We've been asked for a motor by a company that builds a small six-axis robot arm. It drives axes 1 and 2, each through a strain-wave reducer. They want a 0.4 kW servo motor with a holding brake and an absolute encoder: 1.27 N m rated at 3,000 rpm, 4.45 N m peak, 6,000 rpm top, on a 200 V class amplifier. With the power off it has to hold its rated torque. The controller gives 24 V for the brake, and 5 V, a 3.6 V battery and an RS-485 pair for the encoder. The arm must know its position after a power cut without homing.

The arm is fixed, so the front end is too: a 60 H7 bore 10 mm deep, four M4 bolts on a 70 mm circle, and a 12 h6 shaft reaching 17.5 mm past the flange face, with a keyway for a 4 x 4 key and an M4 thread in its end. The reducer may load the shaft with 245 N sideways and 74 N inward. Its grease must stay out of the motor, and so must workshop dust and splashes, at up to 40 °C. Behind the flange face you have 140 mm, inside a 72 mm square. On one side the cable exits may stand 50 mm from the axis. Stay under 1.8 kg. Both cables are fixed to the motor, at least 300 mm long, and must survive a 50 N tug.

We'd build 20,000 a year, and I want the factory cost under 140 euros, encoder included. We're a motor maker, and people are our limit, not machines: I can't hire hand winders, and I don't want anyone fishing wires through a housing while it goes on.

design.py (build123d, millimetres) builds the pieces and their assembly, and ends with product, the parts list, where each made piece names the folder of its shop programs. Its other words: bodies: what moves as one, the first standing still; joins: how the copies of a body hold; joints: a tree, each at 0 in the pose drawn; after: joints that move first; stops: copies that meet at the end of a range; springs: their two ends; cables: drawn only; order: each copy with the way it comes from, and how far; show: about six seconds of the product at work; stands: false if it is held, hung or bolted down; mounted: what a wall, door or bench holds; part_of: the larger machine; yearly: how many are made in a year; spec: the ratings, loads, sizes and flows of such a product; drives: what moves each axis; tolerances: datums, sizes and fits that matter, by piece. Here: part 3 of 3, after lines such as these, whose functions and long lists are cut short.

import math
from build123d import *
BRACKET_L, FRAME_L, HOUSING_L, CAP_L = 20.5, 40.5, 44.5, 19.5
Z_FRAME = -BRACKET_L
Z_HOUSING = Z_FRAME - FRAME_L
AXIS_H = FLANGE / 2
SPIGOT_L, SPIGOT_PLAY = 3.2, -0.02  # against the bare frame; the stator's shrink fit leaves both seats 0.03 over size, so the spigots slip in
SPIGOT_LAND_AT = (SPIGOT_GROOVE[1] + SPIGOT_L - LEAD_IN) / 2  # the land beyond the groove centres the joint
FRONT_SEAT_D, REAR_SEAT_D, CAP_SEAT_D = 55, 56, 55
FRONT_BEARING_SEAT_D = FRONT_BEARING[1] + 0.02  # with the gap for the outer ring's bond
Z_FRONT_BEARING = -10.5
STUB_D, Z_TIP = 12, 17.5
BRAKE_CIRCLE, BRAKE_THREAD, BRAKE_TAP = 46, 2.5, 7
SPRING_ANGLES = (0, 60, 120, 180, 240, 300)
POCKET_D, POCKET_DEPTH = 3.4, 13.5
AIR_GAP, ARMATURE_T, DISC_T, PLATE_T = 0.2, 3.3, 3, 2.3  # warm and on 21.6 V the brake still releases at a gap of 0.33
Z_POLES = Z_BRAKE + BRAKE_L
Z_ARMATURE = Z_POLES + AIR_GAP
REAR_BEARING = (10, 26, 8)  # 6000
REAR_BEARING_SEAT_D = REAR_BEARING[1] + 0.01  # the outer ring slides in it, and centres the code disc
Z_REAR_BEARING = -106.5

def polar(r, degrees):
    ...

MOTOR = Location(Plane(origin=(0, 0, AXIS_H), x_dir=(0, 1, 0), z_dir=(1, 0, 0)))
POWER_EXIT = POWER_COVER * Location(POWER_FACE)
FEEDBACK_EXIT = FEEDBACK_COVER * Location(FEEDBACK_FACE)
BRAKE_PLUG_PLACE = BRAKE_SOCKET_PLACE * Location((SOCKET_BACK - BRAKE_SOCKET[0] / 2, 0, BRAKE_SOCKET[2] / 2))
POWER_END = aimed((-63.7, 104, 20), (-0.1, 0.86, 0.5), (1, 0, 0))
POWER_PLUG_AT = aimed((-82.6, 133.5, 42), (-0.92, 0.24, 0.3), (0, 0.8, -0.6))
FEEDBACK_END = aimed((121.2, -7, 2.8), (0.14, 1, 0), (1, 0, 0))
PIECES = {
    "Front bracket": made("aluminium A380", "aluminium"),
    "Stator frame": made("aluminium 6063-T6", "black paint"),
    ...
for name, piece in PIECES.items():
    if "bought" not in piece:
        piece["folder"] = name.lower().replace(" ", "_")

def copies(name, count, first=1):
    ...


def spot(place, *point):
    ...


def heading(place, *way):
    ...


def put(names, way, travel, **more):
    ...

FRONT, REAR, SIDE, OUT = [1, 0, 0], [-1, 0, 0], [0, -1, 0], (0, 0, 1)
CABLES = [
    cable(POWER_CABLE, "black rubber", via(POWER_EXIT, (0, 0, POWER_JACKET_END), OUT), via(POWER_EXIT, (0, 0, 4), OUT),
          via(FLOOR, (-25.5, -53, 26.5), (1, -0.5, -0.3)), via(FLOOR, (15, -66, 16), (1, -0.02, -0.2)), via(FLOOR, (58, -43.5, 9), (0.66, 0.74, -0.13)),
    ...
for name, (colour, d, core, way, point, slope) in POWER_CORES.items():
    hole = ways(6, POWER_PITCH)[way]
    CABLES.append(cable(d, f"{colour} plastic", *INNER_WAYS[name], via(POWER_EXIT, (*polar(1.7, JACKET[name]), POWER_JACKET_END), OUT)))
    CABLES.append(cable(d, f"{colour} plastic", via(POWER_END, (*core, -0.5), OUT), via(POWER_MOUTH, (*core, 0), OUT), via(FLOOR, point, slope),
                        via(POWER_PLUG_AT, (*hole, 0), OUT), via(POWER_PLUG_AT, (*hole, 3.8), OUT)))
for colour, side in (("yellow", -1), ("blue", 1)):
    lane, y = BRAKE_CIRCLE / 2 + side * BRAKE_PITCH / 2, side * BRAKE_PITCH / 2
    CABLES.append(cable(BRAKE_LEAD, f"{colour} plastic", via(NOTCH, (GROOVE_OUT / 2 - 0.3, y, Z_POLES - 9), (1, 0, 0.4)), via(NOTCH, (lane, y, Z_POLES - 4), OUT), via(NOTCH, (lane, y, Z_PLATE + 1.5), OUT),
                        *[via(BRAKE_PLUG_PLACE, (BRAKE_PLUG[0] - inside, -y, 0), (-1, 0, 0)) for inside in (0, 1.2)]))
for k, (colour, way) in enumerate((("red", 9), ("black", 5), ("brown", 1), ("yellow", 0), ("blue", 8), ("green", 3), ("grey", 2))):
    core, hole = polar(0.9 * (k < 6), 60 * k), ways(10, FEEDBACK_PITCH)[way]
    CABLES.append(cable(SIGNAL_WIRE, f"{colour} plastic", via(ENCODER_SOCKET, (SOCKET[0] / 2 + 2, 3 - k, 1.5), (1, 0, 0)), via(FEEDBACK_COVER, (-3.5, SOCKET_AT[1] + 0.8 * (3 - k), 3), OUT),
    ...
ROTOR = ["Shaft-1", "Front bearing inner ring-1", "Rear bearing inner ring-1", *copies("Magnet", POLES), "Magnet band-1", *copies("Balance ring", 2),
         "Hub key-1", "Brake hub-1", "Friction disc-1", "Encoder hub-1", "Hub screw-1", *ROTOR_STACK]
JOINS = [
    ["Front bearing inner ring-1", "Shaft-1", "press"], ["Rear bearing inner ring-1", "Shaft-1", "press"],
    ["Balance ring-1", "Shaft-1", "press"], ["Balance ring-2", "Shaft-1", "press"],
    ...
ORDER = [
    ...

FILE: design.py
    # the brake goes onto its hub in the open, without force; it hangs there by its clamped disc, and is turned with the shaft until its leads face their socket
    put("@brake", REAR, 50), {"put": ["Brake plug-1"], "path": [heading(BRAKE_PLUG_PLACE, 3.6, 0, 0), heading(BRAKE_PLUG_PLACE, 0, -12, 0)]},
    # the stub's end face stands on the anvil and the bracket hangs free, while a sleeve presses the inner ring; no force passes through either bearing's balls
    put(["Rear bearing outer ring-1", "Rear bearing inner ring-1"], REAR, 20),
    {"group": "rear end", "steps": [{"put": ["Rear housing-1"]}, put("Wave washer-1", FRONT, 55), put("Dowel-2", FRONT, 10), put("Housing O-ring-1", FRONT, 8), put("Joint O-ring-2", REAR, 8)]},
    # the housing slips over brake and bearing, with no wire through it; two guide studs bring the brake's threads under their holes
    put("@rear end", REAR, 60), put(copies("Lock washer", 4), REAR, 50), put(copies("Tie screw", 4), REAR, 100), put(copies("Brake screw", 3), REAR, 24),
    # the pigtail comes with its plug, lug and crimp ring; clamp, grommet and cover are threaded on it, and slide down it afterwards
    put("Power gasket-1", SIDE, 10), put("Motor plug-1", SIDE, 20), put("Earth lug-1", SIDE, 10), put("Earth washer-1", SIDE, 10), put("Earth screw-1", SIDE, 10), put("Crimp ring-1", SIDE, 15),
    put("Power cover-1", SIDE, 15), put(copies("Power cover screw", 2), SIDE, 20),
    put("Power grommet-1", heading(POWER_EXIT, 0, 0, 1), 8), put("Power clamp-1", heading(POWER_EXIT, 0, 0, 1), 8), put(copies("Clamp screw", 2), heading(POWER_EXIT, 0, 0, 1), 10),
    # with the rotor locked by a winding current, the encoder stores its zero for commutation; nothing is turned by hand
    put(["Encoder-1", "Encoder hub-1"], REAR, 15), put(copies("Board screw", 3), REAR, 20), put("Hub screw-1", REAR, 15),
    put("Encoder cap-1", REAR, 22), put(copies("Cap screw", 4), REAR, 28),
    # the pigtail comes with its cover and clamp threaded on; its plug goes straight through the cap's window
    put("Feedback gasket-1", SIDE, 10), put("Encoder plug-1", SIDE, 15), put("Feedback cover-1", SIDE, 10), put(copies("Feedback cover screw", 2), SIDE, 20),
    put("Feedback grommet-1", heading(FEEDBACK_EXIT, 0, 0, 1), 6), put("Feedback clamp-1", heading(FEEDBACK_EXIT, 0, 0, 1), 6), put(copies("Clamp screw", 2, 3), heading(FEEDBACK_EXIT, 0, 0, 1), 8),
    put("Lip seal-1", FRONT, 18), put("Pilot O-ring-1", FRONT, 18),
    # the sleeves are threaded on the cables and the contacts crimped before the plugs' housings go on
    put("Power sleeve-1", heading(POWER_END, 0, 0, 1), 30), put("Power plug-1", heading(POWER_PLUG_AT, 0, 0, 1), 20),
    put("Feedback sleeve-1", heading(FEEDBACK_END, 0, 0, 1), 40), put(["Feedback plug-1", "Feedback plug shell-1"], [0, 0, 1], 20),
]

product = {
    "name": "Robot servo motor 0.4 kW with brake and encoder",
    "yearly": 20000,
    "part_of": "six-axis robot arm",
    "stands": False,
    "mounted": ["Front bracket-1"],
    "pieces": PIECES,
    "joints": [
        {"name": "brake", "type": "slide", "on": "stator", "moves": "armature", "at": [Z_ARMATURE, 0, AXIS_H], "axis": REAR, "range": [0, AIR_GAP]},
        {"name": "rotor", "type": "hinge", "on": "stator", "moves": "rotor", "at": [0, 0, AXIS_H], "axis": FRONT, "after": {"brake": AIR_GAP}},
    ],
    "stops": [{"joint": "brake", "at": 0, "between": ["Armature-1", "Friction disc-1"]}, {"joint": "brake", "at": AIR_GAP, "between": ["Armature-1", "Brake body-1"]}],
    "springs": [{"copy": f"Brake spring-{k + 1}", "from": ["stator", spot(MOTOR, *polar(BRAKE_CIRCLE / 2, a), Z_POLES - POCKET_DEPTH)],
                 "to": ["armature", spot(MOTOR, *polar(BRAKE_CIRCLE / 2, a), Z_ARMATURE)]} for k, a in enumerate(SPRING_ANGLES)],
    "drives": [{"joint": "rotor", "by": ["Stator coil-1", "Magnet-1"], "rated": 1.27, "peak": 4.45, "speed": 36000, "brake": True}],
    "show": [{"move": {"brake": AIR_GAP}, "seconds": 0.5}, {"move": {"rotor": 720}, "seconds": 2.5}, {"move": {"rotor": 270}, "seconds": 1.5},
             {"move": {"rotor": 360}, "seconds": 1}, {"move": {"brake": 0}, "seconds": 0.5}],
    # The brake's "motor" is its magnet: across the open gap it pulls 350 N cold, and 270 N at 100 C and 21.6 V, against 146 N of springs
    "spec": {"grams": 1600, "volts": 200, "watts": 400,
             "work": [{"drive": "brake", "by": "motor", "out": "brake", "travel": AIR_GAP, "newtons": 0, "rated": 270}],
             "loads": [{"on": "Shaft-1", "newtons": 245, "way": [0, 0, -1], "at": [Z_TIP - 4, 0, AXIS_H]}, {"on": "Shaft-1", "newtons": 74, "way": REAR, "at": [Z_TIP, 0, AXIS_H]},
                       {"joint": "rotor", "newton_metres": 4.45}],
             "mates": [["Front bracket-1", "PCD 70"]]},
    # The friction disc turns with the rotor, but also floats along its hub within the air gap
    "bodies": {"stator": ["Front bracket-1"], "armature": ["Armature-1"], "rotor": ROTOR},
    "tolerances": {
        "Stator frame": {"features": [{"at": [REAR_SEAT_D / 2, 0, FRAME_L / 2], "size": "H6"}, {"at": [FRONT_SEAT_D / 2, 0, FRAME_L - SPIGOT_LAND_AT], "size": "H6"}]},
        "Front bracket": {"features": [{"at": [(FRONT_SEAT_D - SPIGOT_PLAY) / 2, 0, Z_FRAME - SPIGOT_LAND_AT], "size": "h6"},
                                       {"at": [FRONT_BEARING_SEAT_D / 2, 0, Z_FRONT_BEARING / 2], "size": [-0.011, 0.005]}]},  # 35 G6
        "Rear housing": {"features": [{"at": [(REAR_SEAT_D - SPIGOT_PLAY) / 2, 0, -SPIGOT_LAND_AT], "size": "h6"},
                                      {"at": [REAR_BEARING_SEAT_D / 2, 0, Z_HOUSING - Z_REAR_BEARING - REAR_BEARING[2] / 2], "size": [-0.01, 0.003]}]},  # 26 H6
    },
    "cables": CABLES,
    "order": ORDER,
    "joins": JOINS,
}
